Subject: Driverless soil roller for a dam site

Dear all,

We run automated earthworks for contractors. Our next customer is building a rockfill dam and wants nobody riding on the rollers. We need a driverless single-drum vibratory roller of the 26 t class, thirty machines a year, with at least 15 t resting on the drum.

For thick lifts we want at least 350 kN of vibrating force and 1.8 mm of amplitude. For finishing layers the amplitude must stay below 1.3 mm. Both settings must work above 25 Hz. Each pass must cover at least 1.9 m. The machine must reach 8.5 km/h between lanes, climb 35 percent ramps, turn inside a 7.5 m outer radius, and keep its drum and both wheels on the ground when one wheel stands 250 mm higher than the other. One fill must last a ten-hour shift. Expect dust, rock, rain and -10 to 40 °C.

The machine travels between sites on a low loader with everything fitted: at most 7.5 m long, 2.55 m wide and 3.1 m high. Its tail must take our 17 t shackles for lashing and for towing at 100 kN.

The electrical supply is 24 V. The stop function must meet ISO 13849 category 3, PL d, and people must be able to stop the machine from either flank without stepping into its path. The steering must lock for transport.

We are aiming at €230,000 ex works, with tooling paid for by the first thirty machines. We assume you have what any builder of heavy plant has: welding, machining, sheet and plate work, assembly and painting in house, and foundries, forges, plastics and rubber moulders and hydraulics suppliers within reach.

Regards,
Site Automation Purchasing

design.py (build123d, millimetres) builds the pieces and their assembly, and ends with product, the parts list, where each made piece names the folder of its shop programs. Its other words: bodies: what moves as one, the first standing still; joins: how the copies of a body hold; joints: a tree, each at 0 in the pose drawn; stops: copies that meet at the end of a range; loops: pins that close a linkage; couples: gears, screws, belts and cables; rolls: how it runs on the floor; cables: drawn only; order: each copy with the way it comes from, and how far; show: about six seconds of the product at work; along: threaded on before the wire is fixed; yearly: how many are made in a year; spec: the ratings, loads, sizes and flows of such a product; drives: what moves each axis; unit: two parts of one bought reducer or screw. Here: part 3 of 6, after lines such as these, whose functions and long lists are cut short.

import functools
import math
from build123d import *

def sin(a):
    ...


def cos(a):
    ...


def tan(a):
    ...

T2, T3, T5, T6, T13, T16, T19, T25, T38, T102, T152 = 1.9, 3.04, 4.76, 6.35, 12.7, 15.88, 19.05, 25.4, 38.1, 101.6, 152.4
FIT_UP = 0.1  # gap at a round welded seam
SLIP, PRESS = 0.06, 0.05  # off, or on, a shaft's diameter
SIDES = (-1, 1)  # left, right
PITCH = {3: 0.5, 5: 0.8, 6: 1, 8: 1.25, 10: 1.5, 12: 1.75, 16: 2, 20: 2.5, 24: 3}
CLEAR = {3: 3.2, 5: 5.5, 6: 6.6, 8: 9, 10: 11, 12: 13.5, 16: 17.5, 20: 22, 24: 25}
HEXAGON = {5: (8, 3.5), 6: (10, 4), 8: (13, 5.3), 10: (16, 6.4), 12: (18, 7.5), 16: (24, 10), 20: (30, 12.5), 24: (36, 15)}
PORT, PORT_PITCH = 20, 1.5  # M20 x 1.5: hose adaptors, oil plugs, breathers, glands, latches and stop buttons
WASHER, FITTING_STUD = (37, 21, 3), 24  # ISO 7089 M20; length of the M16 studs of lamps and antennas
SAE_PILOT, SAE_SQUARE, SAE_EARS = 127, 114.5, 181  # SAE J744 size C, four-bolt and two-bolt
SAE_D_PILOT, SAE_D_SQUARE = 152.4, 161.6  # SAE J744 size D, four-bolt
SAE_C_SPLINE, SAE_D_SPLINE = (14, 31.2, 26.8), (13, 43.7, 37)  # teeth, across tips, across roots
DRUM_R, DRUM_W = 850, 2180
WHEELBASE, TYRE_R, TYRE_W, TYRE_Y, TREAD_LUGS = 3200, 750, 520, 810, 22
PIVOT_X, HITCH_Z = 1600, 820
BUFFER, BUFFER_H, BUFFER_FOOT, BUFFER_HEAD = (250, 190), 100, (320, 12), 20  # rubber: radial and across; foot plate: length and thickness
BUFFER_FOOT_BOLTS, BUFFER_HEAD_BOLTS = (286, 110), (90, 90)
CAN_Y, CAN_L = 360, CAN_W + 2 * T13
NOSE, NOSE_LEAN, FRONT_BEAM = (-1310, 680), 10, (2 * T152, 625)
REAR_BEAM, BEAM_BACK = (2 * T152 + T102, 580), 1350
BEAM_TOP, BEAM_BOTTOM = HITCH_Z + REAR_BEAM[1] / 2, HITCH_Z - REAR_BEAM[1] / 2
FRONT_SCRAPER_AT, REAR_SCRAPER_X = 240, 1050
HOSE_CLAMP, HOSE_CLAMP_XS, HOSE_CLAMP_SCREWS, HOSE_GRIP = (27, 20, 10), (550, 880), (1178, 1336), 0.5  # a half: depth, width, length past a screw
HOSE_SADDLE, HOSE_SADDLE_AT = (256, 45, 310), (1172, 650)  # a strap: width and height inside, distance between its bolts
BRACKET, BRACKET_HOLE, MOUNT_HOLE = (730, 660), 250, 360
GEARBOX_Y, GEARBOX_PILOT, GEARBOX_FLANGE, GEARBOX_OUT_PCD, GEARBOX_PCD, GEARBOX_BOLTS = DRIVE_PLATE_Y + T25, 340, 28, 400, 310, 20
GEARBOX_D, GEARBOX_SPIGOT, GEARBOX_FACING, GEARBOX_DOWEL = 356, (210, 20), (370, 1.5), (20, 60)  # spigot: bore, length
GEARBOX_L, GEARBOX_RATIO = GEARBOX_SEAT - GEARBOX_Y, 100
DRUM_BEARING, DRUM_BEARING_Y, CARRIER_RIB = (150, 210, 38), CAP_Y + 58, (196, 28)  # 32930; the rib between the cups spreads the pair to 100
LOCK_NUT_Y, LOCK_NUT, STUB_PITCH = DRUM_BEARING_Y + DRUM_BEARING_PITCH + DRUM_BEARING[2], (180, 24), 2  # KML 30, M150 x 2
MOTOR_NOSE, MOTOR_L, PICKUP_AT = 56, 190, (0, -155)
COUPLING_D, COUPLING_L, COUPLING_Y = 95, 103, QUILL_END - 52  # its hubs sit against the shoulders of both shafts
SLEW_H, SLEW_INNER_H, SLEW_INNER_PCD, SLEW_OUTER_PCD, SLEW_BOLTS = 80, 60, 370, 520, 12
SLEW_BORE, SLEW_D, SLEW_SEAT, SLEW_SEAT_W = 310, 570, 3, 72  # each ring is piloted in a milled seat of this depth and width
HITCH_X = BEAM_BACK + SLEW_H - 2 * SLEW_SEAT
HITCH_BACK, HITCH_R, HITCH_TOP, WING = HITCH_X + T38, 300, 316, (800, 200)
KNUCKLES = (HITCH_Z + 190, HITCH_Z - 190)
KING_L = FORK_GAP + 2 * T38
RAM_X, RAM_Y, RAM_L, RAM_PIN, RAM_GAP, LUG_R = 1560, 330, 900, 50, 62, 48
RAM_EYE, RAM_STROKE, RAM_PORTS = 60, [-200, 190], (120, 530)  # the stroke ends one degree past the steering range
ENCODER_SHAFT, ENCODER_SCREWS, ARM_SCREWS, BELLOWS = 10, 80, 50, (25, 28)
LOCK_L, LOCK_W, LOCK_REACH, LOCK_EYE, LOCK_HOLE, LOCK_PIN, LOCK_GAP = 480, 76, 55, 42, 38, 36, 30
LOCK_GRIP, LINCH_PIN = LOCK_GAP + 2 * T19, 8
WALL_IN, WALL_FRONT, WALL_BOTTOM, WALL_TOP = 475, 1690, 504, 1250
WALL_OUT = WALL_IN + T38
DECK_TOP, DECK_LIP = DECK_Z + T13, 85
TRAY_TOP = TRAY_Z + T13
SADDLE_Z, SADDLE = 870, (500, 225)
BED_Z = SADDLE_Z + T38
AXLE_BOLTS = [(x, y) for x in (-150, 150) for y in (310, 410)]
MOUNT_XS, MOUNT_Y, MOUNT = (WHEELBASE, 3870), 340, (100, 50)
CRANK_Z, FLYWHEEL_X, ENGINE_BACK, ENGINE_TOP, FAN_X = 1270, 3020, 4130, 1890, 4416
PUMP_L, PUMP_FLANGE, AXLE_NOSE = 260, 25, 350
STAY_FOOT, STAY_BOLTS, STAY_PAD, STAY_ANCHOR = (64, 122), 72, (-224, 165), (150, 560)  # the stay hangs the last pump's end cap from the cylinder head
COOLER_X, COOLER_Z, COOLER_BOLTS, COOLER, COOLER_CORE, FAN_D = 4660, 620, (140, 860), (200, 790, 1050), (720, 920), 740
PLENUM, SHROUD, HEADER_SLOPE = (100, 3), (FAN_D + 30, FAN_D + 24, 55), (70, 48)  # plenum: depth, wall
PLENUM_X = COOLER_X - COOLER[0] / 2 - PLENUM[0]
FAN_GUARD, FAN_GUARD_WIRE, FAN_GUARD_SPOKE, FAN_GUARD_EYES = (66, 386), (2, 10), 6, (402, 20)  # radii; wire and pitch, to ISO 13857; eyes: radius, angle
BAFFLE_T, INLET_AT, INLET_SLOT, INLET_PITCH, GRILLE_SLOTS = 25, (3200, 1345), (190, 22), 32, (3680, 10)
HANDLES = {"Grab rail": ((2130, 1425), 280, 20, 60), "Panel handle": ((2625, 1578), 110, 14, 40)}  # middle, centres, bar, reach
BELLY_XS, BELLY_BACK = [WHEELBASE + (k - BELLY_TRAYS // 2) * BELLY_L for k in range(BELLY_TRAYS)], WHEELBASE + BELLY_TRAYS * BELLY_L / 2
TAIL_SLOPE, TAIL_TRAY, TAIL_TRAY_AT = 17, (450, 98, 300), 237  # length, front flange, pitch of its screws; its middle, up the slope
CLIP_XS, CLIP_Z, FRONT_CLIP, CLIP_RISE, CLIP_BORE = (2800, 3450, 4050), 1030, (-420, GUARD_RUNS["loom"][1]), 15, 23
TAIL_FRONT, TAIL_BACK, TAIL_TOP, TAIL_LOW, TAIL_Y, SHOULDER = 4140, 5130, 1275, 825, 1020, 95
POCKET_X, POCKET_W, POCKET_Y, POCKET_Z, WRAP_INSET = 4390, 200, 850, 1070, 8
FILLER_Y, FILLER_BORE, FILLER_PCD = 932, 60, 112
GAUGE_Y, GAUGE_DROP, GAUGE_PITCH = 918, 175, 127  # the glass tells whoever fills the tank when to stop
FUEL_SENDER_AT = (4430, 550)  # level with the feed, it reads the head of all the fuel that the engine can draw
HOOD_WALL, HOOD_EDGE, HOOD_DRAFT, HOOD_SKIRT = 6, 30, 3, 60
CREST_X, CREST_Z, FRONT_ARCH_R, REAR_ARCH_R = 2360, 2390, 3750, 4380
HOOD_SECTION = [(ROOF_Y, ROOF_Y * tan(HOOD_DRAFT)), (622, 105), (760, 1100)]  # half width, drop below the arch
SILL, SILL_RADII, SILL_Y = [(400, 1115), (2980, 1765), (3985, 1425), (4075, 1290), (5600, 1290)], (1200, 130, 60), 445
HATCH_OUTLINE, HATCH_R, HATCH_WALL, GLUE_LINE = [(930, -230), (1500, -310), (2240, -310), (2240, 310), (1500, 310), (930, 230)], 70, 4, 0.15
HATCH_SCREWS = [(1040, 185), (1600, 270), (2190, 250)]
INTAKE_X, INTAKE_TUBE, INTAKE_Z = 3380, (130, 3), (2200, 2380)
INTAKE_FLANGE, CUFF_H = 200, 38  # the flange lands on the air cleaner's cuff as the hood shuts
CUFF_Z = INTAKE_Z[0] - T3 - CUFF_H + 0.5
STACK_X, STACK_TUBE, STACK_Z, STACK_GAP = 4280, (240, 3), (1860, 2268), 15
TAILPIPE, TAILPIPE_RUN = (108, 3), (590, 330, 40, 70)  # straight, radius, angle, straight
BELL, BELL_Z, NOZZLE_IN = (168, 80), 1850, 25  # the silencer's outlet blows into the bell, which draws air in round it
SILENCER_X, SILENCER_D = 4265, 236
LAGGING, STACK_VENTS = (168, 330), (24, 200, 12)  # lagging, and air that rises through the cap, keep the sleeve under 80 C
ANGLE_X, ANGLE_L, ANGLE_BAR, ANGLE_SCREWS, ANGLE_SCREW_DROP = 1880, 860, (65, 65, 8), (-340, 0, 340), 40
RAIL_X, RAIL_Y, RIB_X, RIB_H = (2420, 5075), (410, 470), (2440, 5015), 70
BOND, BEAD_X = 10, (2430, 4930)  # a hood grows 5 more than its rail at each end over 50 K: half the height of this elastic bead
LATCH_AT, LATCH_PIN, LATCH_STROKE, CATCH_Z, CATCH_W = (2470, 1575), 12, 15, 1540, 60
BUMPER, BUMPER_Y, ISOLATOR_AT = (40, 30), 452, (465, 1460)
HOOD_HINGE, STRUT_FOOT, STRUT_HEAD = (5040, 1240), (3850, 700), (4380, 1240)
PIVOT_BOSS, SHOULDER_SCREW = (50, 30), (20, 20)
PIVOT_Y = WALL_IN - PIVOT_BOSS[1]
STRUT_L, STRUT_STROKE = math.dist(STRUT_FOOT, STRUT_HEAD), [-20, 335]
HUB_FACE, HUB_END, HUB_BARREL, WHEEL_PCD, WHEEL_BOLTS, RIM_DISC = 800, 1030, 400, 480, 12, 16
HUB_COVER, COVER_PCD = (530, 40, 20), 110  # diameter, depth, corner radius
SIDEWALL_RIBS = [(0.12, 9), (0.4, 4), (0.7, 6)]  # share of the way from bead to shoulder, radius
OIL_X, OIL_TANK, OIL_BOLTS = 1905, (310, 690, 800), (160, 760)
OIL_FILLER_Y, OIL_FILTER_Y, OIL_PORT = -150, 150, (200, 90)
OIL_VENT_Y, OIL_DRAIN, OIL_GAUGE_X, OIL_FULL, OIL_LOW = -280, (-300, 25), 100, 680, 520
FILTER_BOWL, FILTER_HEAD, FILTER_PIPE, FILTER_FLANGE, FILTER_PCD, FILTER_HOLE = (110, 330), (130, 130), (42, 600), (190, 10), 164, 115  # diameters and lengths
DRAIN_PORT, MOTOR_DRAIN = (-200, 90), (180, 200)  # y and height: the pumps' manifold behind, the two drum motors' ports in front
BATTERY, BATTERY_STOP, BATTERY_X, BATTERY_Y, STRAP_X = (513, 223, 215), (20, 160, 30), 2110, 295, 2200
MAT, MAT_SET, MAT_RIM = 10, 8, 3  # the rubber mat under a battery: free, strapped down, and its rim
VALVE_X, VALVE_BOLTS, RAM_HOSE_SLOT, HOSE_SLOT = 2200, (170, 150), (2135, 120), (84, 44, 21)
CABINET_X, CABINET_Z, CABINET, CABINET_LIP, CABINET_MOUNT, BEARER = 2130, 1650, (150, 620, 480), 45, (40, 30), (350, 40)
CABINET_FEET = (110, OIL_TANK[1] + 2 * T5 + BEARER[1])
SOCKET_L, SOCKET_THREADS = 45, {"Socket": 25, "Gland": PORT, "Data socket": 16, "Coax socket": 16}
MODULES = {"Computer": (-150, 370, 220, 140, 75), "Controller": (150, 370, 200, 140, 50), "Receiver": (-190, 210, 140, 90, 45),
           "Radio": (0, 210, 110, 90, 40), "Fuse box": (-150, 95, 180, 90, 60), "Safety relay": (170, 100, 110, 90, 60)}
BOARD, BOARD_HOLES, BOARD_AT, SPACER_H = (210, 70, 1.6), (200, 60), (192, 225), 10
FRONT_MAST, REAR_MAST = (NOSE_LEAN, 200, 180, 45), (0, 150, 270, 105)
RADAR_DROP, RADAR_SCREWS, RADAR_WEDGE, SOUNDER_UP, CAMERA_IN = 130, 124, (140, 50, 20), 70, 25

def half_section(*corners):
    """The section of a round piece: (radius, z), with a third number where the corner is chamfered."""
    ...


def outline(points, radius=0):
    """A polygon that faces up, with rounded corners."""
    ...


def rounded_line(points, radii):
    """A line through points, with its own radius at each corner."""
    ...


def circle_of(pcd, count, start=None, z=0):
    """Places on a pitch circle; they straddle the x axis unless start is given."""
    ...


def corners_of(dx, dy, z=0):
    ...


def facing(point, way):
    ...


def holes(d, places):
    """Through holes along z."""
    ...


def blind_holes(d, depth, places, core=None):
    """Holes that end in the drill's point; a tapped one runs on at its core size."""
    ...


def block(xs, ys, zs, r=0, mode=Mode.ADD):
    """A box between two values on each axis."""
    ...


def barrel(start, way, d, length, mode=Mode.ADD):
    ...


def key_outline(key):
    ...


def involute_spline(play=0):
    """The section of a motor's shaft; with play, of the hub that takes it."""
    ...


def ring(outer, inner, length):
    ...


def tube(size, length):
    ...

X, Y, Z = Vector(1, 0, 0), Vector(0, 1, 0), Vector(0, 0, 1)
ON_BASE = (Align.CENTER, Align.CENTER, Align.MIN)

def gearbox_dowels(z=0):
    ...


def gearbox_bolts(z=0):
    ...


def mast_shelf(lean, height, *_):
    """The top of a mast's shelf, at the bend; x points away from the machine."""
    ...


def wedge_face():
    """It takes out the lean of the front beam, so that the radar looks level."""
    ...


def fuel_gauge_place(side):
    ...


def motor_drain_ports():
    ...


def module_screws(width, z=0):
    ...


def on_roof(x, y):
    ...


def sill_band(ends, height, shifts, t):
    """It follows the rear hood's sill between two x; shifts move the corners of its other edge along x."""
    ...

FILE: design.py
def make_intake_flange():
    return ring(INTAKE_FLANGE, INTAKE_TUBE[0] - 2 * INTAKE_TUBE[1], T3)


def make_hood_baffle():
    """It shuts the gap between cooler and hood, so that hot air can't return to the fan."""
    # One in each half of the hood
    reach, half, top, sill = COOLER_X + BAFFLE_T / 2 - CREST_X, COOLER[1] / 2, COOLER_Z + COOLER[2], SILL[-1][1] + HOOD_WALL
    roof = [(y, CREST_Z - REAR_ARCH_R + math.sqrt((REAR_ARCH_R - HOOD_WALL - drop) ** 2 - reach**2)) for y, drop in [(0, 0), *HOOD_SECTION]]
    (y0, z0), (y1, z1) = roof[-2:]
    flank = y0 + (y1 - y0) * (z0 - sill) / (z0 - z1) - HOOD_WALL
    with BuildPart() as baffle:
        with BuildSketch() as face:
            add(outline([*roof[:2], (y0 - HOOD_WALL, z0), (flank, sill + (flank - SILL_Y) * tan(HOOD_DRAFT)), (SILL_Y, sill), (RAIL_Y[0] + T6, sill),
                         (RAIL_Y[0] + T6, sill + RIB_H), (half, sill + RIB_H), (half, top), (0, top)]))
            fillet([v for v in face.vertices() if v.X > SILL_Y + 1], HOOD_EDGE)
        extrude(amount=BAFFLE_T / 2, both=True)
    return baffle.part


def make_stack_sleeve():
    return tube(STACK_TUBE, STACK_Z[1] - STACK_Z[0])


def make_stack_cap():
    with BuildPart() as cap:
        add(ring(STACK_TUBE[0] + 10, TAILPIPE[0] + 2 * FIT_UP, T3))
        holes(STACK_VENTS[0], circle_of(*STACK_VENTS[1:]))
    return cap.part


def make_tailpipe():
    rise, radius, angle, tip = TAILPIPE_RUN
    leg = radius * tan(angle / 2)
    with BuildPart() as pipe:
        with BuildSketch():
            Circle(TAILPIPE[0] / 2)
            Circle(TAILPIPE[0] / 2 - TAILPIPE[1], mode=Mode.SUBTRACT)
        sweep(path=Plane.XZ * rounded_line([(0, 0), (0, rise + leg), ((leg + tip) * sin(angle), rise + leg + (leg + tip) * cos(angle))], [radius]))
    return pipe.part


# ================================================================ bought pieces
CIRCLIPS = {50: (47, 2, 60), 125: (128, 2.5, 120)}  # groove, thickness, free edge


def clip_groove(radius, z, size):
    groove_d, t, _ = CIRCLIPS[size]
    return [(radius, z), (groove_d / 2, z), (groove_d / 2, z + t + 0.1), (radius, z + t + 0.1)]


def make_circlip(size):
    groove_d, t, edge = CIRCLIPS[size]
    with BuildPart() as clip:
        add(ring(max(groove_d, edge), min(groove_d, edge), t))
        block((-size, 0), (-4, 4), (0, t), mode=Mode.SUBTRACT)
    return clip.part


@functools.cache
def make_bolt(d, length):
    flats, height = HEXAGON[d]
    with BuildPart() as bolt:
        with BuildSketch():
            RegularPolygon(flats / 2, 6, major_radius=False)
        extrude(amount=height)
        barrel((0, 0, 0), -Z, d, length)
    return bolt.part


def make_pan_screw(d, length, head, height):
    with BuildPart() as screw:
        revolve(half_section((0, -length), (d / 2, -length), (d / 2, 0), (head / 2, 0), (head / 2, height, height / 2), (0, height)), Axis.Z)
    return screw.part


def make_oil_plug():
    with BuildPart() as plug:
        with BuildSketch():
            RegularPolygon(9.5, 6, major_radius=False)
        extrude(amount=12)
        Cylinder(12.5, 4, align=ON_BASE)
        sockets("Oil plug")
    return plug.part


def make_coupling():
    with BuildPart() as sleeve:
        revolve(half_section((0, 0), (30, 0), (30, 12), (COUPLING_D / 2, 12, 2), (COUPLING_D / 2, COUPLING_L - 12, 2), (30, COUPLING_L - 12), (30, COUPLING_L), (0, COUPLING_L)), Axis.Z)
        extrude(involute_spline(SLIP), COUPLING_L, mode=Mode.SUBTRACT)
    return sleeve.part


def make_lock_nut():
    across, height = LOCK_NUT
    with BuildPart() as nut:
        revolve(half_section((0, 0), (across / 2, 0, 5), (across / 2, height, 1), (0, height)), Axis.Z)
        with PolarLocations(across / 2, 4):
            Box(10, 14, height, align=ON_BASE, mode=Mode.SUBTRACT)
        sockets("Lock nut")
    return nut.part


def make_socket_plug(name, key):
    with BuildPart() as plug:
        sockets(name)
        with BuildSketch():
            RegularPolygon(key / 2, 6, major_radius=False)
        extrude(amount=-4, mode=Mode.SUBTRACT)
    return plug.part


def make_dowel(d, length):
    with BuildPart() as dowel:
        revolve(half_section((0, 0), (d / 2, 0, d / 10), (d / 2, length, d / 10), (0, length)), Axis.Z)
    return dowel.part


def make_buffer():
    length, width = BUFFER
    with BuildPart() as buffer:
        for size, z, height in ((BUFFER_FOOT[0], 0, BUFFER_FOOT[1]), (length, 0, BUFFER_H), (length + 4, BUFFER_H - BUFFER_HEAD, BUFFER_HEAD)):
            with BuildSketch(Plane.XY.offset(z)):
                RectangleRounded(size, width, 22)
            extrude(amount=height)
        holes(CLEAR[16], corners_of(*BUFFER_FOOT_BOLTS))
        sockets("Buffer")
    return buffer.part


def make_latch_body():
    with BuildPart() as body:
        with BuildSketch():
            RegularPolygon(11, 6, major_radius=False)
        extrude(amount=12)
        sockets("Latch body")
        Hole(LATCH_PIN / 2 + 0.05)
        barrel((0, 0, -25), Z, 15.1, 5 + LATCH_STROKE, Mode.SUBTRACT)
    return body.part


def make_latch_pin():
    with BuildPart() as pin:
        revolve(half_section((0, -53), (LATCH_PIN / 2, -53, 1.5), (LATCH_PIN / 2, 12.5), (10, 12.5), (10, 24), (15.5, 28), (15.5, 37, 3), (0, 37)), Axis.Z)
        barrel((0, 0, -25), Z, 15, 5)
    return pin.part


def make_lock_pin():
    with BuildPart() as pin:
        revolve(half_section((0, -85), (LOCK_PIN / 2, -85, 3), (LOCK_PIN / 2, 0), (25, 0), (25, 8, 2), (0, 8)), Axis.Z)
        holes(LINCH_PIN, [facing((0, 0, -LOCK_GRIP - LINCH_PIN), Y)])
    return pin.part


def make_linch_pin():
    with BuildPart() as pin:
        revolve(half_section((0, -45), (LINCH_PIN / 2, -45, 1), (LINCH_PIN / 2, 0), (LINCH_PIN - 0.3, 0), (LINCH_PIN - 0.3, 12, 2), (0, 12)), Axis.Z)
    return pin.part


def make_loom_clip():
    with BuildPart() as clip:
        block((-8, 8), (-8, 8), (0, CLIP_RISE))
        barrel((-8, 0, CLIP_RISE), X, CLIP_BORE + 6, 16)
        barrel((-8, 0, CLIP_RISE), X, CLIP_BORE, 16, Mode.SUBTRACT)
        sockets("Loom clip")
    return clip.part


def make_handle(name):
    _, centres, bar, reach = HANDLES[name]
    half = centres / 2
    with BuildPart() as handle:
        with BuildSketch(), Locations((-half, 0)):
            Circle(bar / 2)
        sweep(path=Plane.XZ * rounded_line([(-half, 0), (-half, reach), (half, reach), (half, 0)], [1.5 * bar] * 2))
        sockets(name)
    return handle.part


def make_edge_trim(length, width, corner):
    """As it lies round an opening in the deck or the tray."""
    with BuildPart() as trim:
        for grow, z, height, mode in ((5, -3, 3, Mode.ADD), (0, 0, T13, Mode.ADD), (5, T13, 3, Mode.ADD), (-3, -3, T13 + 6, Mode.SUBTRACT)):
            with BuildSketch(Plane.XY.offset(z)):
                RectangleRounded(length + 2 * grow, width + 2 * grow, corner + grow)
            extrude(amount=height, mode=mode)
    return trim.part


def make_battery_mat():
    with BuildPart() as mat:
        Box(BATTERY[0] + 2 * MAT_RIM, BATTERY[1] + 2 * MAT_RIM, BATTERY_STOP[2], align=ON_BASE)
        with Locations((0, 0, MAT)):
            Box(*BATTERY, align=ON_BASE, mode=Mode.SUBTRACT)
    return mat.part


def make_shoulder_screw():
    d, length = SHOULDER_SCREW
    with BuildPart() as screw:
        revolve(half_section((0, -18), (8, -18), (8, 0), ((d - SLIP) / 2, 0), ((d - SLIP) / 2, length), (15, length), (15, length + 14, 1), (0, length + 14)), Axis.Z)
        with BuildSketch(Plane.XY.offset(length + 14)):
            RegularPolygon(5, 6, major_radius=False)
        extrude(amount=-8, mode=Mode.SUBTRACT)
    return screw.part


def make_flange_nut(name, flats, height, flange):
    with BuildPart() as nut:
        with BuildSketch():
            RegularPolygon(flats / 2, 6, major_radius=False)
        extrude(amount=height)
        Cylinder(flange / 2, height / 5, align=ON_BASE)
        sockets(name)
    return nut.part


def make_spacer():
    with BuildPart() as spacer:
        with BuildSketch():
            RegularPolygon(2.75, 6, major_radius=False)
        extrude(amount=SPACER_H)
        barrel((0, 0, 0), -Z, 3, 5)
        barrel((0, 0, SPACER_H), -Z, 3, 7, Mode.SUBTRACT)
    return spacer.part


def make_key(key):
    with BuildPart() as piece:
        extrude(key_outline(key), key[1])
    return piece.part


def make_o_ring(bore, cord):
    with BuildPart() as seal:
        Torus((bore + cord) / 2, cord / 2)
    return seal.part


def raceway(radius, z0, z1):
    third = (z1 - z0) / 3
    return [(radius, z0), (radius, z0 + third), (radius + 5, (z0 + z1) / 2), (radius, z1 - third), (radius, z1)]


def make_inner_ring(bore, outside, width, collar=0, edge=1):
    with BuildPart() as inner:
        revolve(half_section((bore / 2, 0, edge), *raceway((bore + outside) / 4, 0, width), (bore / 2, width, edge)), Axis.Z)
        if collar:
            add(Pos(0, 0, -collar) * ring(bore + 20, bore, width + 2 * collar))
    return inner.part


def make_outer_ring(bore, outside, width):
    with BuildPart() as outer:
        revolve(half_section((outside / 2, 0, 1), *raceway((bore + outside) / 4 + 0.1, 0, width), (outside / 2, width, 1)), Axis.Z)
    return outer.part


def make_slewing_inner():
    with BuildPart() as inner:
        revolve(half_section((SLEW_BORE / 2, 0, 1), *raceway(222, 0, SLEW_INNER_H), (SLEW_BORE / 2, SLEW_INNER_H)), Axis.Z)
        holes(CLEAR[20], circle_of(SLEW_INNER_PCD, SLEW_BOLTS))
    return inner.part


def make_slewing_outer():
    with BuildPart() as outer:
        revolve(half_section((SLEW_D / 2, 10), (222.1, 10), *raceway(222.1, 0, SLEW_INNER_H)[1:-1], (222.1, SLEW_H), (SLEW_D / 2, SLEW_H, 1)), Axis.Z)
        sockets("Slewing outer ring")
    return outer.part


def make_rubber_mount(name, d, height):
    with BuildPart() as mount:
        plate = height / 12
        revolve(half_section((0, 0), (d / 2, 0), (d / 2, plate), (d * 0.46, height / 2), (d / 2, height - plate), (d / 2, height), (0, height)), Axis.Z)
        sockets(name)
    return mount.part


def make_gearbox_output():
    with BuildPart() as hub:
        pilot = GEARBOX_PILOT / 2 - SLIP
        revolve(half_section((0, 15), (155, 15), (155, -8), (pilot, -8, 1), (pilot, 0), (230, 0), (230, GEARBOX_FLANGE, 2), (165, GEARBOX_FLANGE), (165, 190, 3),
                             *raceway(130.1, 40, 190)[::-1], (0, 40)), Axis.Z)
        holes(CLEAR[20], circle_of(GEARBOX_OUT_PCD, GEARBOX_BOLTS))
    return hub.part


def make_gearbox_case():
    bore, spigot, end = GEARBOX_SPIGOT[0] / 2, (BRACKET_HOLE - SLIP) / 2, GEARBOX_L + GEARBOX_SPIGOT[1]
    with BuildPart() as case:
        revolve(half_section(*raceway(130, 40, 190)[1:-1], (130, 191), (GEARBOX_D / 2, 191, 3), (GEARBOX_D / 2, GEARBOX_L, 2), (SAE_PILOT / 2, GEARBOX_L), (SAE_PILOT / 2, GEARBOX_L - 10),
                             (35.1, GEARBOX_L - 10), (35.1, 61.1), (60.1, 61.1), (60.1, 41), (130, 41)), Axis.Z)
        revolve(half_section((bore, GEARBOX_L), (spigot, GEARBOX_L), (spigot, end, 1), (bore, end)), Axis.Z)
        blind_holes(GEARBOX_DOWEL[0], GEARBOX_DOWEL[1] / 2, gearbox_dowels(GEARBOX_L))
        sockets("Gearbox case")
    return case.part


def make_gearbox_input():
    top = GEARBOX_L - 10
    with BuildPart() as sun:
        revolve(half_section((0, 40.1), (60, 40.1), (60, 61), (35, 61), (35, top), (0, top)), Axis.Z)
        extrude(Pos(0, 0, top) * involute_spline(SLIP), -50, mode=Mode.SUBTRACT)
    return sun.part


def make_piston_motor():
    with BuildPart() as motor:
        with BuildSketch():
            RectangleRounded(146, 146, 16)
        extrude(amount=20)
        barrel((0, 0, 0), -Z, SAE_PILOT - 2 * SLIP, 8)
        barrel((0, 0, 0), Z, 130, MOTOR_L - 20)
        block((-115, 115), (-42, 42), (80, MOTOR_L - 10), 8)  # port block
        block((-38, 38), (-110, 85), (110, MOTOR_L), 8)  # flushing and shift valves
        for side in SIDES:
            barrel((side * 85, 0, MOTOR_L - 10), Z, 38, 14)
        holes(CLEAR[12], corners_of(SAE_SQUARE, SAE_SQUARE))
        revolve(half_section((0, -8), (22, -8), (22, 10), (50.1, 10), (50.1, 130), (0, 130)), Axis.Z, mode=Mode.SUBTRACT)
    return motor.part


def make_motor_shaft():
    with BuildPart() as shaft:
        revolve(half_section((0, -9), (21.9, -9), (21.9, 10.1), (50, 10.1), (50, 129.9), (0, 129.9)), Axis.Z)
        extrude(involute_spline(), -MOTOR_NOSE)
    return shaft.part


def make_ram_barrel():
    with BuildPart() as tube_:
        Cylinder(50, RAM_EYE)
        block((0, 75), (-38, 38), (-28, 28))
        barrel((65, 0, 0), X, 125, 545)
        barrel((305 + RAM_STROKE[0], 0, 0), X, 100, 50 + RAM_STROKE[1] - RAM_STROKE[0], Mode.SUBTRACT)
        barrel((500, 0, 0), X, 56.1, 110, Mode.SUBTRACT)
        for x in RAM_PORTS:
            barrel((x, 0, 55), Z, 34, 18)
        Hole(RAM_PIN / 2)
    return tube_.part


def make_ram_rod():
    with BuildPart() as rod:
        barrel((305, 0, 0), X, 99.9, 50)
        barrel((305, 0, 0), X, 56, RAM_L - 340)
        with Locations((RAM_L, 0)):
            Cylinder(50, RAM_EYE)
            Hole(RAM_PIN / 2)
    return rod.part


def make_strut_tube():
    with BuildPart() as body:
        Cylinder(19, SHOULDER_SCREW[1] - 0.4)
        barrel((0, 0, 0), X, 16, 50)
        barrel((45, 0, 0), X, 28, 560)
        barrel((170 + STRUT_STROKE[0], 0, 0), X, 24, 40 + STRUT_STROKE[1] - STRUT_STROKE[0], Mode.SUBTRACT)
        barrel((515, 0, 0), X, 14.1, 90, Mode.SUBTRACT)
        Hole(SHOULDER_SCREW[0] / 2)
    return body.part


def make_strut_rod():
    with BuildPart() as rod:
        barrel((170, 0, 0), X, 23.9, 40)
        barrel((170, 0, 0), X, 14, STRUT_L - 182)
        with Locations((STRUT_L, 0)):
            Cylinder(19, SHOULDER_SCREW[1] - 0.4)
            Hole(SHOULDER_SCREW[0] / 2)
    return rod.part


def make_axle():
    top = SADDLE_Z - TYRE_R
    arm = [(205, 70), (150, 190), (112, 250), (112, 540), (150, 560), (150, 619), *raceway(100, 619, 900)]
    with BuildPart() as axle:
        revolve(Rot(90, 0, 0) * half_section((0, -900), *[(r, -z) for r, z in arm[::-1]], *arm, (0, 900)), Axis.Y)
        for side in SIDES:
            block((-190, 190), (side * 270, side * 450), (30, top))
        barrel((0, 0, 0), -X, 280, AXLE_NOSE)  # reducer and parking brake
        barrel((-AXLE_NOSE, 0, 0), -X, 150, MOTOR_L)  # piston motor
        block((-AXLE_NOSE - MOTOR_L - 10, -AXLE_NOSE - 90), (-125, 125), (-45, 45), 8)
        sockets("Axle")
    return axle.part


def make_axle_hub():
    with BuildPart() as hub:
        r = HUB_BARREL / 2 - 0.2
        revolve(half_section((0, 901), (100.1, 901), *raceway(100.1, 619, 900)[-2:0:-1], (100.1, 620), (170, 620), (190, HUB_FACE - 35), (270, HUB_FACE - 35), (270, HUB_FACE), (r, HUB_FACE),
                             (r, HUB_END, 12), (0, HUB_END)), Axis.Z)
        sockets("Axle hub")
    return hub.part


def make_rim():
    disc = HUB_FACE - TYRE_Y
    with BuildPart() as rim:
        revolve(half_section((HUB_BARREL / 2, disc), (303, disc), (303, -236), (355, -244, 4), (355, -216, 4), (317.5, -216), (317.5, 216), (355, 216, 4), (355, 246, 6), (325, 246, 4),
                             (318, 230), (306, 230), (302, 240), (286, 240, 3), (286, 215), (303, 195), (303, disc + RIM_DISC), (HUB_BARREL / 2, disc + RIM_DISC)), Axis.Z)
        holes(CLEAR[20], circle_of(WHEEL_PCD, WHEEL_BOLTS))
    return rim.part


def make_tyre():
    half = TYRE_W / 2
    groove_plan = [(-62, 12), (-22, 12), (-8, 95), (42, 150), (42, half + 20), (-36, half + 20), (-30, 175), (-68, 120)]
    with BuildPart() as tyre:
        with BuildSketch(Plane.XZ):
            with BuildLine():
                for side in SIDES:
                    Line((317.6, side * 215.9), (358, side * 215.9))
                sidewalls = [ThreePointArc((358, side * 215.9), (540, side * (half + 3)), (715, side * (half - 15))) for side in SIDES]
                ThreePointArc((715, 15 - half), (TYRE_R, 0), (715, half - 15))
                Line((317.6, -215.9), (317.6, 215.9))
            make_face()
            for share, radius in SIDEWALL_RIBS:
                with Locations(*[wall @ share for wall in sidewalls]):
                    Circle(radius)
            with Locations((470, 0)):
                RectangleRounded(400, 350, 45, mode=Mode.SUBTRACT)
        revolve(axis=Axis.Z)
        for side in SIDES:
            floor = Plane((TYRE_R - 25, 0, 0), x_dir=Y * side, z_dir=(cos(13), 0, side * sin(13)))
            with PolarLocations(0, TREAD_LUGS, side * 90 / TREAD_LUGS):
                add(Solid.extrude(floor * outline(groove_plan), X * 100), mode=Mode.SUBTRACT)
    return tyre.part


def make_engine():
    """About the middle of the pump pad on the flywheel housing (SAE 3, with an SAE D pad)."""
    back, top, feet = ENGINE_BACK - FLYWHEEL_X, ENGINE_TOP - CRANK_Z, BED_Z + MOUNT[1] - CRANK_Z
    with BuildPart() as engine:
        revolve(Rot(0, 90, 0) * half_section((0, 0), (145, 0), (240, 40), (240, 140), (0, 140)), Axis.X)
        block((130, back), (-190, 190), (-150, 330), 20)  # crankcase
        block((430, back - 50), (-150, 150), (-300, -140), 30)  # sump
        block((150, back), (-150, 150), (320, top), 14)  # head and rocker cover
        barrel((back, 0, 0), X, 250, 45)  # damper and belt pulley
        barrel((back, 0, 0), X, 110, FAN_X - ENGINE_BACK)
        barrel((230, 185, 440), X, 85, 800)  # exhaust manifold
        barrel((600, 280, 440), X, 190, 200)  # turbocharger
        block((220, 1000), (-230, -140), (390, 500), 20)  # intake manifold
        block((420, 700), (-240, -180), (60, 280), 8)  # engine controller
        barrel((135, -240, -40), X, 120, 270)  # starter
        barrel((900, 255, 190), X, 160, 200)  # alternator
        for x in (790, 910):
            barrel((x, -230, 60), Z, 100, 220)  # fuel and oil filters
        for x in MOUNT_XS:
            x -= FLYWHEEL_X
            for side in SIDES:
                block((x - 45, x + 45), (side * 170, side * 270), (feet + 10, -100))
                block((x - 55, x + 55), (side * 230, side * (MOUNT_Y + 55)), (feet, feet + 20))
                barrel((x, side * MOUNT_Y, feet), Z, CLEAR[16], 20, Mode.SUBTRACT)
        pump_pad(0, SAE_D_PILOT, SAE_D_SPLINE)
        sockets("Engine")
    return engine.part


def pump_pad(x, pilot, spline):
    barrel((x, 0, 0), X, pilot, 10, Mode.SUBTRACT)
    add(Solid.extrude(Plane.YZ.offset(x) * spline_outline(*spline, 0.1), X * 60), mode=Mode.SUBTRACT)


def spline_outline(teeth, tips, roots, play=0):
    return outline([((d / 2 + play) * cos(k * 180 / teeth), (d / 2 + play) * sin(k * 180 / teeth)) for k, d in enumerate((roots, tips) * teeth)])


def two_bolt_flange(x):
    with BuildSketch(Plane.YZ.offset(x)) as flange:
        SlotOverall(SAE_EARS + 40, 60)
        Circle(78)
    return flange.sketch


def four_bolt_flange(x):
    with BuildSketch(Plane.YZ.offset(x)) as flange:
        RectangleRounded(SAE_D_SQUARE + 42, SAE_D_SQUARE + 42, 21)
    return flange.sketch


def pump_nose(flange, pilot, spline, bolts):
    extrude(flange, -PUMP_FLANGE)
    barrel((0, 0, 0), X, pilot - 2 * SLIP, 8)
    add(Solid.extrude(Plane.YZ * spline_outline(*spline), X * 55))
    for at in bolts:
        barrel(at.position, -X, CLEAR[20 if pilot == SAE_D_PILOT else 16], PUMP_FLANGE, Mode.SUBTRACT)


def piston_pump(name, rear_flange, *rear_pad):
    with BuildPart() as pump:
        block((-PUMP_L + 10, -10), (-55, 55), (-105, 105), 16)
        block((-PUMP_L + 10, -90), (-66, 66), (-95, 95), 8)  # port block
        block((-190, -70), (-55, 55), (100, 160), 6)  # servo valve
        barrel((-130, -95, 132), Y, 44, 190)  # its two solenoids
        block((STAY_PAD[0] - STAY_FOOT[0] / 2, STAY_PAD[0] + STAY_FOOT[0] / 2), (-55, 55), (80, STAY_PAD[1]))  # support pad on the end cap
        extrude(rear_flange, 36)
        pump_nose(four_bolt_flange(0), SAE_D_PILOT, SAE_D_SPLINE, four_bolts(0))
        pump_pad(-PUMP_L, *rear_pad)
        sockets(name)
    return pump.part


def make_piston_pump():
    return piston_pump("Piston pump", four_bolt_flange(-PUMP_L), SAE_D_PILOT, SAE_D_SPLINE)


def make_vibration_pump():
    return piston_pump("Vibration pump", two_bolt_flange(-PUMP_L), SAE_PILOT, SAE_C_SPLINE)

def make_gear_pump():
    with BuildPart() as pump:
        block((-120, -10), (-58, 58), (-75, 75), 20)
        pump_nose(two_bolt_flange(0), SAE_PILOT, SAE_C_SPLINE, two_bolts(0))
    return pump.part


def make_fan():
    with BuildPart() as fan:
        revolve(half_section((0, 0), (100, 0), (100, 70), (88, 70), (88, 12), (0, 12)), Axis.Z)
        with PolarLocations(0, 8):
            add(Pos(0, 0, 42) * Rot(28, 0, 0) * Solid.extrude(outline([(90, -30), (FAN_D / 2 - 3, -50), (FAN_D / 2 - 3, 50), (90, 30)]), Z * 6))
        holes(CLEAR[12], circle_of(76, 4))
    return fan.part


def fan_guard_eyes():
    radius, angle = FAN_GUARD_EYES
    return [Pos(side * radius * cos(angle), radius * sin(angle)) for side in SIDES]


def make_fan_guard():
    """One half: wire rings on spokes."""
    (inner, outer), (wire, pitch), (reach, angle), spoke = FAN_GUARD, FAN_GUARD_WIRE, FAN_GUARD_EYES, FAN_GUARD_SPOKE
    with BuildPart() as guard:
        with BuildSketch(Plane.XY.offset(spoke - wire)):
            for r in range(outer, inner - 1, -pitch):
                Circle(r + wire)
                Circle(r, mode=Mode.SUBTRACT)
        extrude(amount=wire)
        with BuildSketch():
            with PolarLocations(inner + wire / 2, 5, angle, 180 - 2 * angle, endpoint=True):
                Rectangle(outer - inner + spoke, spoke, align=(Align.MIN, Align.CENTER))
            with Locations(*fan_guard_eyes()):
                Circle(reach - outer - spoke / 2)
            with Locations(*corners_of(inner + outer + wire, 0)):
                Rectangle(outer - inner, 2 * spoke)
        extrude(amount=spoke)
        split(bisect_by=Plane.XZ.offset(-1), keep=Keep.BOTTOM)
        holes(CLEAR[8], fan_guard_eyes())
    return guard.part


def make_cooler():
    (depth, width, height), (core_w, core_h), (run, drop), wall = COOLER, COOLER_CORE, HEADER_SLOPE, PLENUM[1]
    front, low = PLENUM_X - COOLER_X, (height - core_h) / 2
    with BuildPart() as cooler:
        Box(*COOLER, align=ON_BASE)
        split(bisect_by=Plane((depth / 2 - run, 0, height), z_dir=(drop, 0, run)), keep=Keep.BOTTOM)
        Box(depth, COOLER_BOLTS[1] + 50, 12, align=ON_BASE)
        Box(BAFFLE_T, 2 * WALL_IN - 2, TAIL_TOP - 10 - COOLER_Z, align=ON_BASE)  # seals to the tail walls
        barrel((-depth / 2, WALL_IN - CLIP_RISE, CLIP_Z - COOLER_Z), X, CLIP_BORE + 8, depth, Mode.SUBTRACT)
        block((depth / 2 - 15, depth / 2), (-core_w / 2, core_w / 2), (low, low + core_h), mode=Mode.SUBTRACT)  # water core, behind those for charge air and oil
        block((front, -depth / 2), (-width / 2, width / 2), (low - wall, height))  # plenum, through whose corners the pipes run
        block((front + wall, -depth / 2), (wall - width / 2, width / 2 - wall), (low, height - wall), mode=Mode.SUBTRACT)
        barrel((front, 0, CRANK_Z - COOLER_Z), -X, SHROUD[0], SHROUD[2])
        barrel((front + wall, 0, CRANK_Z - COOLER_Z), -X, SHROUD[1], SHROUD[2] + wall, Mode.SUBTRACT)
        for at in FAN_GUARD_BOLTS:
            barrel(at.position, X, 20, SHROUD[2])
        holes(CLEAR[12], corners_of(*COOLER_BOLTS))
        sockets("Cooler")
    return cooler.part


def make_intake_cuff():
    bore = INTAKE_TUBE[0] / 2 - INTAKE_TUBE[1]
    with BuildPart() as cuff:
        revolve(half_section((bore, 0), (bore + 6, 0), (bore + 6, 14), (bore + 24, 22), (bore + 14, 30), (bore + 22, CUFF_H), (bore + 14, CUFF_H), (bore + 8, 30), (bore + 16, 22), (bore, 17)), Axis.Z)
    return cuff.part


def make_exhaust_bell():
    (mouth, height), (pipe, wall) = BELL, TAILPIPE
    with BuildPart() as bell:
        revolve(half_section((mouth / 2 - wall, 0), (mouth / 2, 0), (pipe / 2, height), (pipe / 2 - wall, height)), Axis.Z)
    return bell.part


def make_rail_bead():
    return sill_band(BEAD_X, -BOND, (0,) * 5, RAIL_Y[1] - SILL_Y)


def make_sill_bead():
    with BuildPart() as bead:
        block((-ANGLE_L / 2, ANGLE_L / 2), (ANGLE_BAR[0] - 30, ANGLE_BAR[0]), (-BOND - GLUE_LINE, 0))
    return bead.part


def make_air_cleaner():
    with BuildPart() as cleaner:
        block((20, 320), (-100, 100), (0, 12))
        barrel((100, -260, 138), Y, 260, 520)
        barrel((100, -285, 138), Y, 275, 40)
        barrel((0, 0, 150), Z, INTAKE_TUBE[0] - 6, CUFF_Z + 17 - ENGINE_TOP - 150)
        barrel((0, 0, 200), Z, INTAKE_TUBE[0] - 14, 200, Mode.SUBTRACT)
        holes(CLEAR[12], CLEANER_BOLTS)
    return cleaner.part


def make_silencer():
    reach = STACK_X - ENGINE_BACK
    with BuildPart() as silencer:
        block((0, 12), (-130, 130), (-230, -15))
        block((0, 50), (-110, 110), (-220, -160))
        barrel((SILENCER_X - ENGINE_BACK, -330, -185), Y, SILENCER_D, 660)
        add(Pos(reach, 0, -90) * ring(90, 84, BELL_Z + NOZZLE_IN - ENGINE_TOP + 90))
        for at in SILENCER_BOLTS:
            barrel(at.position, X, CLEAR[12], 12, Mode.SUBTRACT)
    return silencer.part


def make_precleaner():
    neck = INTAKE_TUBE[0] / 2
    with BuildPart() as head:
        revolve(half_section((neck, -40), (neck + 8, -40), (neck + 8, 0), (118, 5, 6), (122, 128), (132, 130), (132, 148, 5), (0, 158), (0, 120), (neck - 3, 120), (neck - 3, 0), (neck, 0)), Axis.Z)
    return head.part


def make_tank_fitting(height):
    """A flanged filler with its cap, or the head of a drain manifold or suction strainer."""
    with BuildPart() as fitting:
        revolve(half_section((0, 20), (24, 20), (24, -40), (28, -40), (28, 0), (66, 0), (66, 6), (34, 6), (34, 40), (44, 40), (44, height, 6), (0, height)), Axis.Z)
        holes(CLEAR[6], circle_of(FILLER_PCD, 3))
    return fitting.part


def make_return_filter():
    with BuildPart() as unit:
        for way, (d, length) in ((Z, FILTER_FLANGE), (Z, FILTER_HEAD), (-Z, FILTER_BOWL), (-Z, FILTER_PIPE)):
            barrel((0, 0, 0), way, d, length)
        chamfer(unit.edges().group_by(Axis.Z)[-1], 8)
        barrel(Z * -FILTER_BOWL[1], -Z, FILTER_PIPE[0] - 4, FILTER_PIPE[1], Mode.SUBTRACT)
        holes(CLEAR[8], circle_of(FILTER_PCD, 4))
    return unit.part


def make_fuel_gauge():
    with BuildPart() as gauge:
        for length, width, height in ((GAUGE_PITCH + 28, 28, 10), (GAUGE_PITCH - 30, 20, 19)):
            with BuildSketch():
                SlotOverall(length, width)
            extrude(amount=height)
        fillet(gauge.edges().group_by(Axis.Z)[-1], 6)
        holes(CLEAR[10], corners_of(GAUGE_PITCH, 0))
    return gauge.part


def make_valve_block():
    with BuildPart() as valve:
        block((-105, 105), (-92, 92), (0, 10))
        block((-100, 100), (-55, 55), (0, 95))
        for x in (-55, 0, 55):  # solenoids: steer left, steer right, brake release
            barrel((x, 0, 95), Z, 40, 45)
        holes(CLEAR[10], corners_of(*VALVE_BOLTS))
    return valve.part


def make_battery():
    with BuildPart() as battery:
        Box(*BATTERY, align=ON_BASE)
        chamfer(battery.edges().group_by(Axis.Z)[-1], 5)
        for side in SIDES:
            barrel((BATTERY[0] / 2 - 45, side * 70, BATTERY[2]), Z, 18, 18)
    return battery.part


def make_module(name):
    width, height, depth = MODULES[name][2:]
    with BuildPart() as module:
        Box(width + 40, height - 20, 4, align=ON_BASE)
        Box(width, height, depth, align=ON_BASE)
        with Locations((0, 0, depth)), GridLocations(16, 0, width // 16 - 1, 1):
            Box(8, height, 12, mode=Mode.SUBTRACT)
        block((-30, 30), (-height / 2 - 12, height / 2 + 12), (10, 30))  # plugs
        holes(CLEAR[5], module_screws(width))
    return module.part


def make_radar():
    with BuildPart() as radar:
        Box(RADAR_SCREWS + 20, 40, 6, align=ON_BASE)
        Box(100, 110, 45, align=ON_BASE)
        fillet(radar.edges().group_by(Axis.Z)[-1], 10)
        holes(CLEAR[6], corners_of(RADAR_SCREWS, 0))
    return radar.part


def make_encoder():
    with BuildPart() as encoder:
        with BuildSketch():
            SlotOverall(ENCODER_SCREWS + 20, 40, rotation=90)
        extrude(amount=6)
        Cylinder(29, 42, align=ON_BASE)
        barrel((0, 0, 0), Z, ENCODER_SHAFT + 0.1, 25, Mode.SUBTRACT)
        holes(CLEAR[6], corners_of(0, ENCODER_SCREWS))
    return encoder.part


def make_encoder_shaft():
    with BuildPart() as shaft:
        barrel((0, 0, -15), Z, ENCODER_SHAFT, 39.9)
    return shaft.part


def make_encoder_coupling():
    (across, length), bore = BELLOWS, ENCODER_SHAFT / 2
    folds = [(across / 2 - 3 * (k % 2), 8 + k * (length - 16) / 8) for k in range(9)]
    with BuildPart() as coupling:
        revolve(half_section((bore, 0), (across / 2, 0), *folds, (across / 2, length), (bore, length)), Axis.Z)
    return coupling.part


def make_round_fitting(name):
    with BuildPart() as fitting:
        revolve(half_section((0, 0), *ROUND_FITTINGS[name], (0, ROUND_FITTINGS[name][-1][1])), Axis.Z)
        sockets(name)
        if name == "Hose adaptor":
            Hole(6.5)
    return fitting.part


def make_box_fitting(name):
    with BuildPart() as fitting:
        Box(*BOX_FITTINGS[name], align=ON_BASE)
        fillet(fitting.edges().filter_by(Axis.Z), min(BOX_FITTINGS[name]) / 5)
        chamfer(fitting.edges().group_by(Axis.Z)[-1], min(BOX_FITTINGS[name]) / 10)
        sockets(name)
    return fitting.part


ROUND_FITTINGS = {
    "Roof antenna": [(50, 0), (50, 14), (14, 30), (11, 135), (92, 140), (95, 158), (70, 188), (35, 212), (12, 218)],
    "Mast antenna": [(25, 0), (30, 12), (85, 16), (85, 32), (60, 48), (20, 55)],
    "Radio antenna": [(85, 0), (85, 10), (65, 24)],
    "Beacon": [(70, 0), (70, 30), (62, 34), (58, 100), (42, 126), (15, 136)],
    "Sounder": [(15, 0), (15, 10), (42, 14), (42, 45, 5)],
    "Stop button": [(22, 0), (22, 6), (12, 8), (12, 22), (20, 24), (20, 36, 4)],
    "Isolator": [(32, 0), (32, 55), (12, 60), (12, 85)],
    "Reset button": [(15, 0), (15, 8), (11, 8), (11, 18, 2)],
    "Key switch": [(16, 0), (16, 6), (13, 6), (13, 20, 3)],
    "Socket": [(18, 0), (18, 8), (16, 8), (16, SOCKET_L, 2)],
    "Data socket": [(11, 0), (11, 6), (8, 6), (8, SOCKET_L, 2)],
    "Coax socket": [(11, 0), (11, 4), (7.5, 4), (7.5, 22), (5, 22), (5, SOCKET_L)],
    "Gland": [(13, 0), (13, 6), (12, 6), (12, 24), (7, SOCKET_L)],
    "Sight glass": [(15, 0), (15, 7), (11, 7), (10, 18), (5, 23)],
    "Level sender": [(14, 0), (14, 10), (9, 10), (9, 35, 2)],
    "Hose adaptor": [(16, 0), (16, 12), (12, 12), (12, 30)],
    "Accelerometer": [(16, 0), (16, 30, 3)],
    "Grease nipple": [(5.5, 0), (5.5, 4), (2.5, 6), (3.2, 9), (2, 11)],
    "Grease relief": [(6, 0), (6, 8, 1)],
    "Breather": [(14, 0), (14, 6), (17, 6), (17, 22, 3)],
    "Hood bumper": [(BUMPER[0] / 2, 0), (BUMPER[0] / 2, BUMPER[1], 3)],
    "Encoder stub": [(8, 0), (8, 3), (ENCODER_SHAFT / 2, 3), (ENCODER_SHAFT / 2, 15, 0.5)],
}
BOX_FITTINGS = {"Roof camera": (170, 110, 65), "Mast camera": (75, 60, 55), "Step lamp": (150, 105, 125), "Tail lamp": (190, 90, 28), "Inclinometer": (70, 60, 32)}
CLEANER_BOLTS = [Pos(285, side * 70) for side in SIDES]
SILENCER_BOLTS = [facing((0, side * 100, -40), X) for side in SIDES]
FAN_GUARDS = [Plane((PLENUM_X - SHROUD[2] - COOLER_X, 0, CRANK_Z - COOLER_Z), x_dir=Y * side, z_dir=-X).location for side in SIDES]  # on the cooler: upper, lower
FAN_GUARD_BOLTS = [half * eye for half in FAN_GUARDS for eye in fan_guard_eyes()]
STAY_ON_PUMP, STAY_ON_ENGINE = Pos(STAY_PAD[0], 0, STAY_PAD[1]), Pos(STAY_ANCHOR[0], 0, STAY_ANCHOR[1]) * Rot(0, -90, 0)


def two_bolts(x):
    return [facing((x, side * SAE_EARS / 2, 0), -X) for side in SIDES]


def four_bolts(x):
    return [facing((x, y * SAE_D_SQUARE / 2, z * SAE_D_SQUARE / 2), -X) for y in SIDES for z in SIDES]


def stud(d, length, pitch=None):
    return [(True, d, pitch or PITCH[d], length, Location())]


def taps(d, depth, places):
    return [(False, d, PITCH[d], depth, at) for at in places]


# Threads of bought pieces: male, diameter, pitch, length, and the place from which they run toward -z
THREADS = {
    "Buffer": taps(16, BUFFER_HEAD + 4, corners_of(*BUFFER_HEAD_BOLTS, BUFFER_H)),
    "Lock nut": [(False, DRUM_BEARING[0], STUB_PITCH, LOCK_NUT[1], Pos(0, 0, LOCK_NUT[1]))],
    "Grease plug": stud(10, 10),
    "Hub plug": stud(8, 10),
    "Weight plug": stud(PORT, 10, PORT_PITCH),
    "Engine mount": stud(16, 24) + taps(16, 24, [Pos(0, 0, MOUNT[1])]),
    "Cabinet mount": stud(8, 10) + taps(8, 16, [Pos(0, 0, CABINET_MOUNT[1])]),
    "Slewing outer ring": taps(20, 40, circle_of(SLEW_OUTER_PCD, SLEW_BOLTS, z=SLEW_H)),
    "Gearbox case": taps(24, 42, gearbox_bolts(GEARBOX_L)) + taps(12, 26, corners_of(SAE_SQUARE, SAE_SQUARE, GEARBOX_L)),
    "Axle": taps(24, 50, [Pos(x, side * y, SADDLE_Z - TYRE_R) for side in SIDES for x, y in AXLE_BOLTS]),
    "Axle hub": taps(20, 35, circle_of(WHEEL_PCD, WHEEL_BOLTS, z=HUB_FACE)) + taps(10, 24, circle_of(COVER_PCD, 3, z=HUB_END)),
    "Engine": taps(20, 36, four_bolts(0)) + taps(12, 24, [*(Plane.YZ.offset(FAN_X - FLYWHEEL_X).location * at for at in circle_of(76, 4)),
                                                         *(Pos(INTAKE_X - FLYWHEEL_X, 0, ENGINE_TOP - CRANK_Z) * at for at in CLEANER_BOLTS),
                                                         *(Pos(ENGINE_BACK - FLYWHEEL_X, 0, ENGINE_TOP - CRANK_Z) * at for at in SILENCER_BOLTS)])
    + taps(16, 30, [STAY_ON_ENGINE * at for at in corners_of(0, STAY_BOLTS)]),
    "Piston pump": taps(20, 36, four_bolts(-PUMP_L)),
    "Cooler": taps(8, 18, FAN_GUARD_BOLTS),
    "Vibration pump": taps(16, 30, two_bolts(-PUMP_L) + [STAY_ON_PUMP * at for at in corners_of(0, STAY_BOLTS)]),
    "Shoulder screw": stud(16, 18),
    "Board spacer": stud(3, 5) + taps(3, 7, [Pos(0, 0, SPACER_H)]),
    "Encoder stub": stud(ENCODER_SHAFT, 12),
    "Step lamp": stud(10, 20),
    "Gauge screw": stud(10, 20),
    "Loom clip": stud(10, 12),
    **{name: stud(PORT, 14, PORT_PITCH) for name in ("Oil plug", "Cap plug", "Drain plug", "Breather", "Drum breather", "Sight glass", "Level sender", "Fuel sender")},
    "Latch body": stud(PORT, 36, PORT_PITCH),
    "Fitting nut": taps(16, 16, [Pos(0, 0, 16)]),
    "Hatch nut": taps(5, 6, [Pos(0, 0, 6)]),
    "Clamp nut": taps(8, 8, [Pos(0, 0, 8)]),
    **{name: taps(8, 15, [at * Rot(180, 0, 0) for at in corners_of(centres, 0)]) for name, (_, centres, *_) in HANDLES.items()},
    **{name: stud(16, FITTING_STUD) for name in ("Roof antenna", "Mast antenna", "Radio antenna", "Beacon", "Roof camera", "Tail lamp")},
    **{name: stud(6, 8) for name in ("Sounder", "Mast camera")},
    **{name: stud(8, 10) for name in ("Isolator", "Accelerometer", "Inclinometer", "Hood bumper", "Grease nipple", "Grease relief")},
    **{name: stud(PORT, 16, PORT_PITCH) for name in ("Stop button", "Reset button", "Key switch", "Hose adaptor")},
    **{name: stud(d, 16, PORT_PITCH) for name, d in SOCKET_THREADS.items()},
}


def sockets(name):
    """Draws the studs and tapped holes of a bought piece."""
    for male, mode in ((True, Mode.ADD), (False, Mode.SUBTRACT)):
        if found := [at * Solid.make_cylinder(d / 2, length, Plane((0, 0, -length))) for kind, d, _, length, at in THREADS[name] if kind == male]:
            add(found, mode=mode)


# ================================================================ places
def drum_end(side, y):
    """On the drum's axis, with z pointing out of that end."""
    return Plane((0, side * y, DRUM_R), x_dir=X, z_dir=Y * side).location


def both_ends(y):
    return [drum_end(side, y) for side in SIDES]


def wheels(y):
    return [Plane((WHEELBASE, side * y, TYRE_R), x_dir=X, z_dir=Y * side).location for side in SIDES]


def both_sides(y, t):
    """For a plate that is drawn in side view and lies between y and y + t."""
    return [Plane.XZ.offset(y).location, Plane.XZ.offset(-y - t).location]


def across(x):
    """For a plate that is drawn in front view and begins at x."""
    return Plane.YZ.offset(x).location


def flanks(at, y, way=1):
    """At a point of the side view, on both sides, with z outward; inward if way is -1."""
    return [Plane((at[0], side * y, at[1]), x_dir=X, z_dir=Y * (side * way)).location for side in SIDES]


def on(bases, places):
    bases, places = ([p] if isinstance(p, Location) else p for p in (bases, places))
    return [base * at for base in bases for at in places]


def up(z):
    return Pos(0, 0, z)


HERE, OVER, ABOUT, QUARTERS = [Location()], Rot(180, 0, 0), Rot(0, 0, 180), [Rot(0, 0, 90 * k) for k in range(4)]
BEAM_AT = Pos(NOSE[0], 0, NOSE[1]) * Rot(0, NOSE_LEAN, 0)
SCRAPERS = [BEAM_AT * Pos(FRONT_SCRAPER_AT, 0, 0) * OVER, Pos(REAR_SCRAPER_X, 0, BEAM_BOTTOM) * Rot(0, 180, 0)]
MASTS = [BEAM_AT * up(FRONT_BEAM[1]) * ABOUT, Pos(TAIL_BACK, 0, TAIL_TOP)]
MAST_FACES = on(MASTS, across(T6))
RADARS = [MAST_FACES[0] * Pos(0, -RADAR_DROP) * wedge_face(), MAST_FACES[1] * Pos(0, -RADAR_DROP)]
MAST_ANTENNAS = [at * mast_shelf(*m) * Pos(m[3], 0) for at, m in zip(MASTS, (FRONT_MAST, REAR_MAST))]
MAST_CAMERAS = [at * mast_shelf(*m) * Pos(m[2] - CAMERA_IN, 0, -T6) * OVER for at, m in zip(MASTS, (FRONT_MAST, REAR_MAST))]
BEAM_FACE = across(BEAM_BACK) * Pos(0, HITCH_Z)
SLEW_AT, HITCH_AT = BEAM_FACE * up(-SLEW_SEAT), across(HITCH_X) * Pos(0, HITCH_Z)
LOCK_AT = Pos(BEAM_BACK + LOCK_REACH, WALL_OUT + LOCK_REACH, HITCH_Z)
LOCK_FORKS = on(LOCK_AT, [ABOUT, Pos(0, LOCK_L) * ABOUT, Pos(LOCK_L, 0) * Rot(0, 0, -90)])  # hinge, stowed, locked
KNUCKLE_ATS = [Pos(PIVOT_X, 0, z) for z in KNUCKLES]
KING_PINS = [KNUCKLE_ATS[0] * up(KING_L / 2), KNUCKLE_ATS[1] * OVER * up(KING_L / 2)]
ARM_AT = Pos(PIVOT_X, 0, HITCH_Z + HITCH_TOP)
RAMS = [Pos(RAM_X + RAM_L, side * RAM_Y, HITCH_Z) * ABOUT for side in SIDES]
RAM_EYES = on(RAMS, Pos(RAM_L, 0)) + on(RAMS, ABOUT)
STRUT_WAY = (Vector(STRUT_HEAD[0], 0, STRUT_HEAD[1]) - Vector(STRUT_FOOT[0], 0, STRUT_FOOT[1])).normalized()
STRUTS = [Plane((STRUT_FOOT[0], side * (PIVOT_Y - SHOULDER_SCREW[1] / 2), STRUT_FOOT[1]), x_dir=STRUT_WAY, z_dir=Y).location for side in SIDES]
WEIGHTS = [drum_end(-1, -side * (CAN_Y + CAN_L / 2)) for side in SIDES]
SADDLES = [Pos(WHEELBASE, 0, SADDLE_Z) * turn for turn in (ABOUT, Location())]
BELLY_ATS = [Pos(x, 0, WALL_BOTTOM) for x in BELLY_XS]
TAIL_TRAY_PLACE = Pos(BELLY_BACK, 0, WALL_BOTTOM) * Rot(0, -TAIL_SLOPE, 0) * Pos(TAIL_TRAY_AT, 0)
ENGINE_MOUNTS = [Pos(x, side * MOUNT_Y, BED_Z) for x in MOUNT_XS for side in SIDES]
PUMPS = [Pos(FLYWHEEL_X - k * PUMP_L, 0, CRANK_Z) for k in range(4)]  # axle, drum, vibration, steering
STAY_FEET = [PUMPS[2] * STAY_ON_PUMP, PUMPS[0] * STAY_ON_ENGINE]
FAN_AT, COOLER_AT = across(FAN_X) * Pos(0, CRANK_Z), Pos(COOLER_X, 0, COOLER_Z)
CLEANER_AT, SILENCER_AT = Pos(INTAKE_X, 0, ENGINE_TOP), Pos(ENGINE_BACK, 0, ENGINE_TOP)
POCKETS = [Pos(POCKET_X, 0) * turn for turn in (ABOUT, Location())]
OIL_AT = Pos(OIL_X, 0, DECK_TOP + T5)
FILLERS = [*on(POCKETS, Pos(0, FILLER_Y, POCKET_Z)), OIL_AT * Pos(0, OIL_FILLER_Y, OIL_TANK[2])]
FILTER_AT = OIL_AT * Pos(0, OIL_FILTER_Y, OIL_TANK[2])
FUEL_GAUGES, FUEL_SENDERS = [fuel_gauge_place(side) for side in SIDES], flanks(FUEL_SENDER_AT, WALL_IN, -1)
SUCTION_AT, MANIFOLD_AT = (OIL_AT * facing((OIL_TANK[0] / 2, *port), X) for port in (OIL_PORT, DRAIN_PORT))
MOTOR_DRAINS = on(OIL_AT, motor_drain_ports())
OIL_GAUGES = [OIL_AT * facing((OIL_GAUGE_X, -OIL_TANK[1] / 2 - T5, z), -Y) for z in (OIL_FULL, OIL_LOW)]
LATCHES, POST_FRONT = flanks(LATCH_AT, WALL_OUT), LATCH_AT[0] - T38 / 2
HATCH_SCREW_ATS = [on_roof(x, side * y) for side in SIDES for x, y in HATCH_SCREWS]
HOSE_SADDLES = [Pos(HOSE_SADDLE_AT[0], side * HOSE_SADDLE_AT[1], BEAM_TOP) * Rot(0, 0, 90) for side in SIDES]
HOSE_CLAMP_BOLTS = [(x, z) for x in HOSE_CLAMP_XS for z in HOSE_CLAMP_SCREWS]
STRAPS = [Pos(STRAP_X, side * BATTERY_Y, TRAY_TOP) for side in SIDES]
CABINET_AT, CABINET_BASE = Pos(CABINET_X, 0, CABINET_Z) * ABOUT, Pos(CABINET_X + CABINET[0] / 2, 0, CABINET_Z - T6 - CABINET_MOUNT[1])
CABINET_MOUNTS = on(CABINET_BASE, corners_of(*CABINET_FEET))
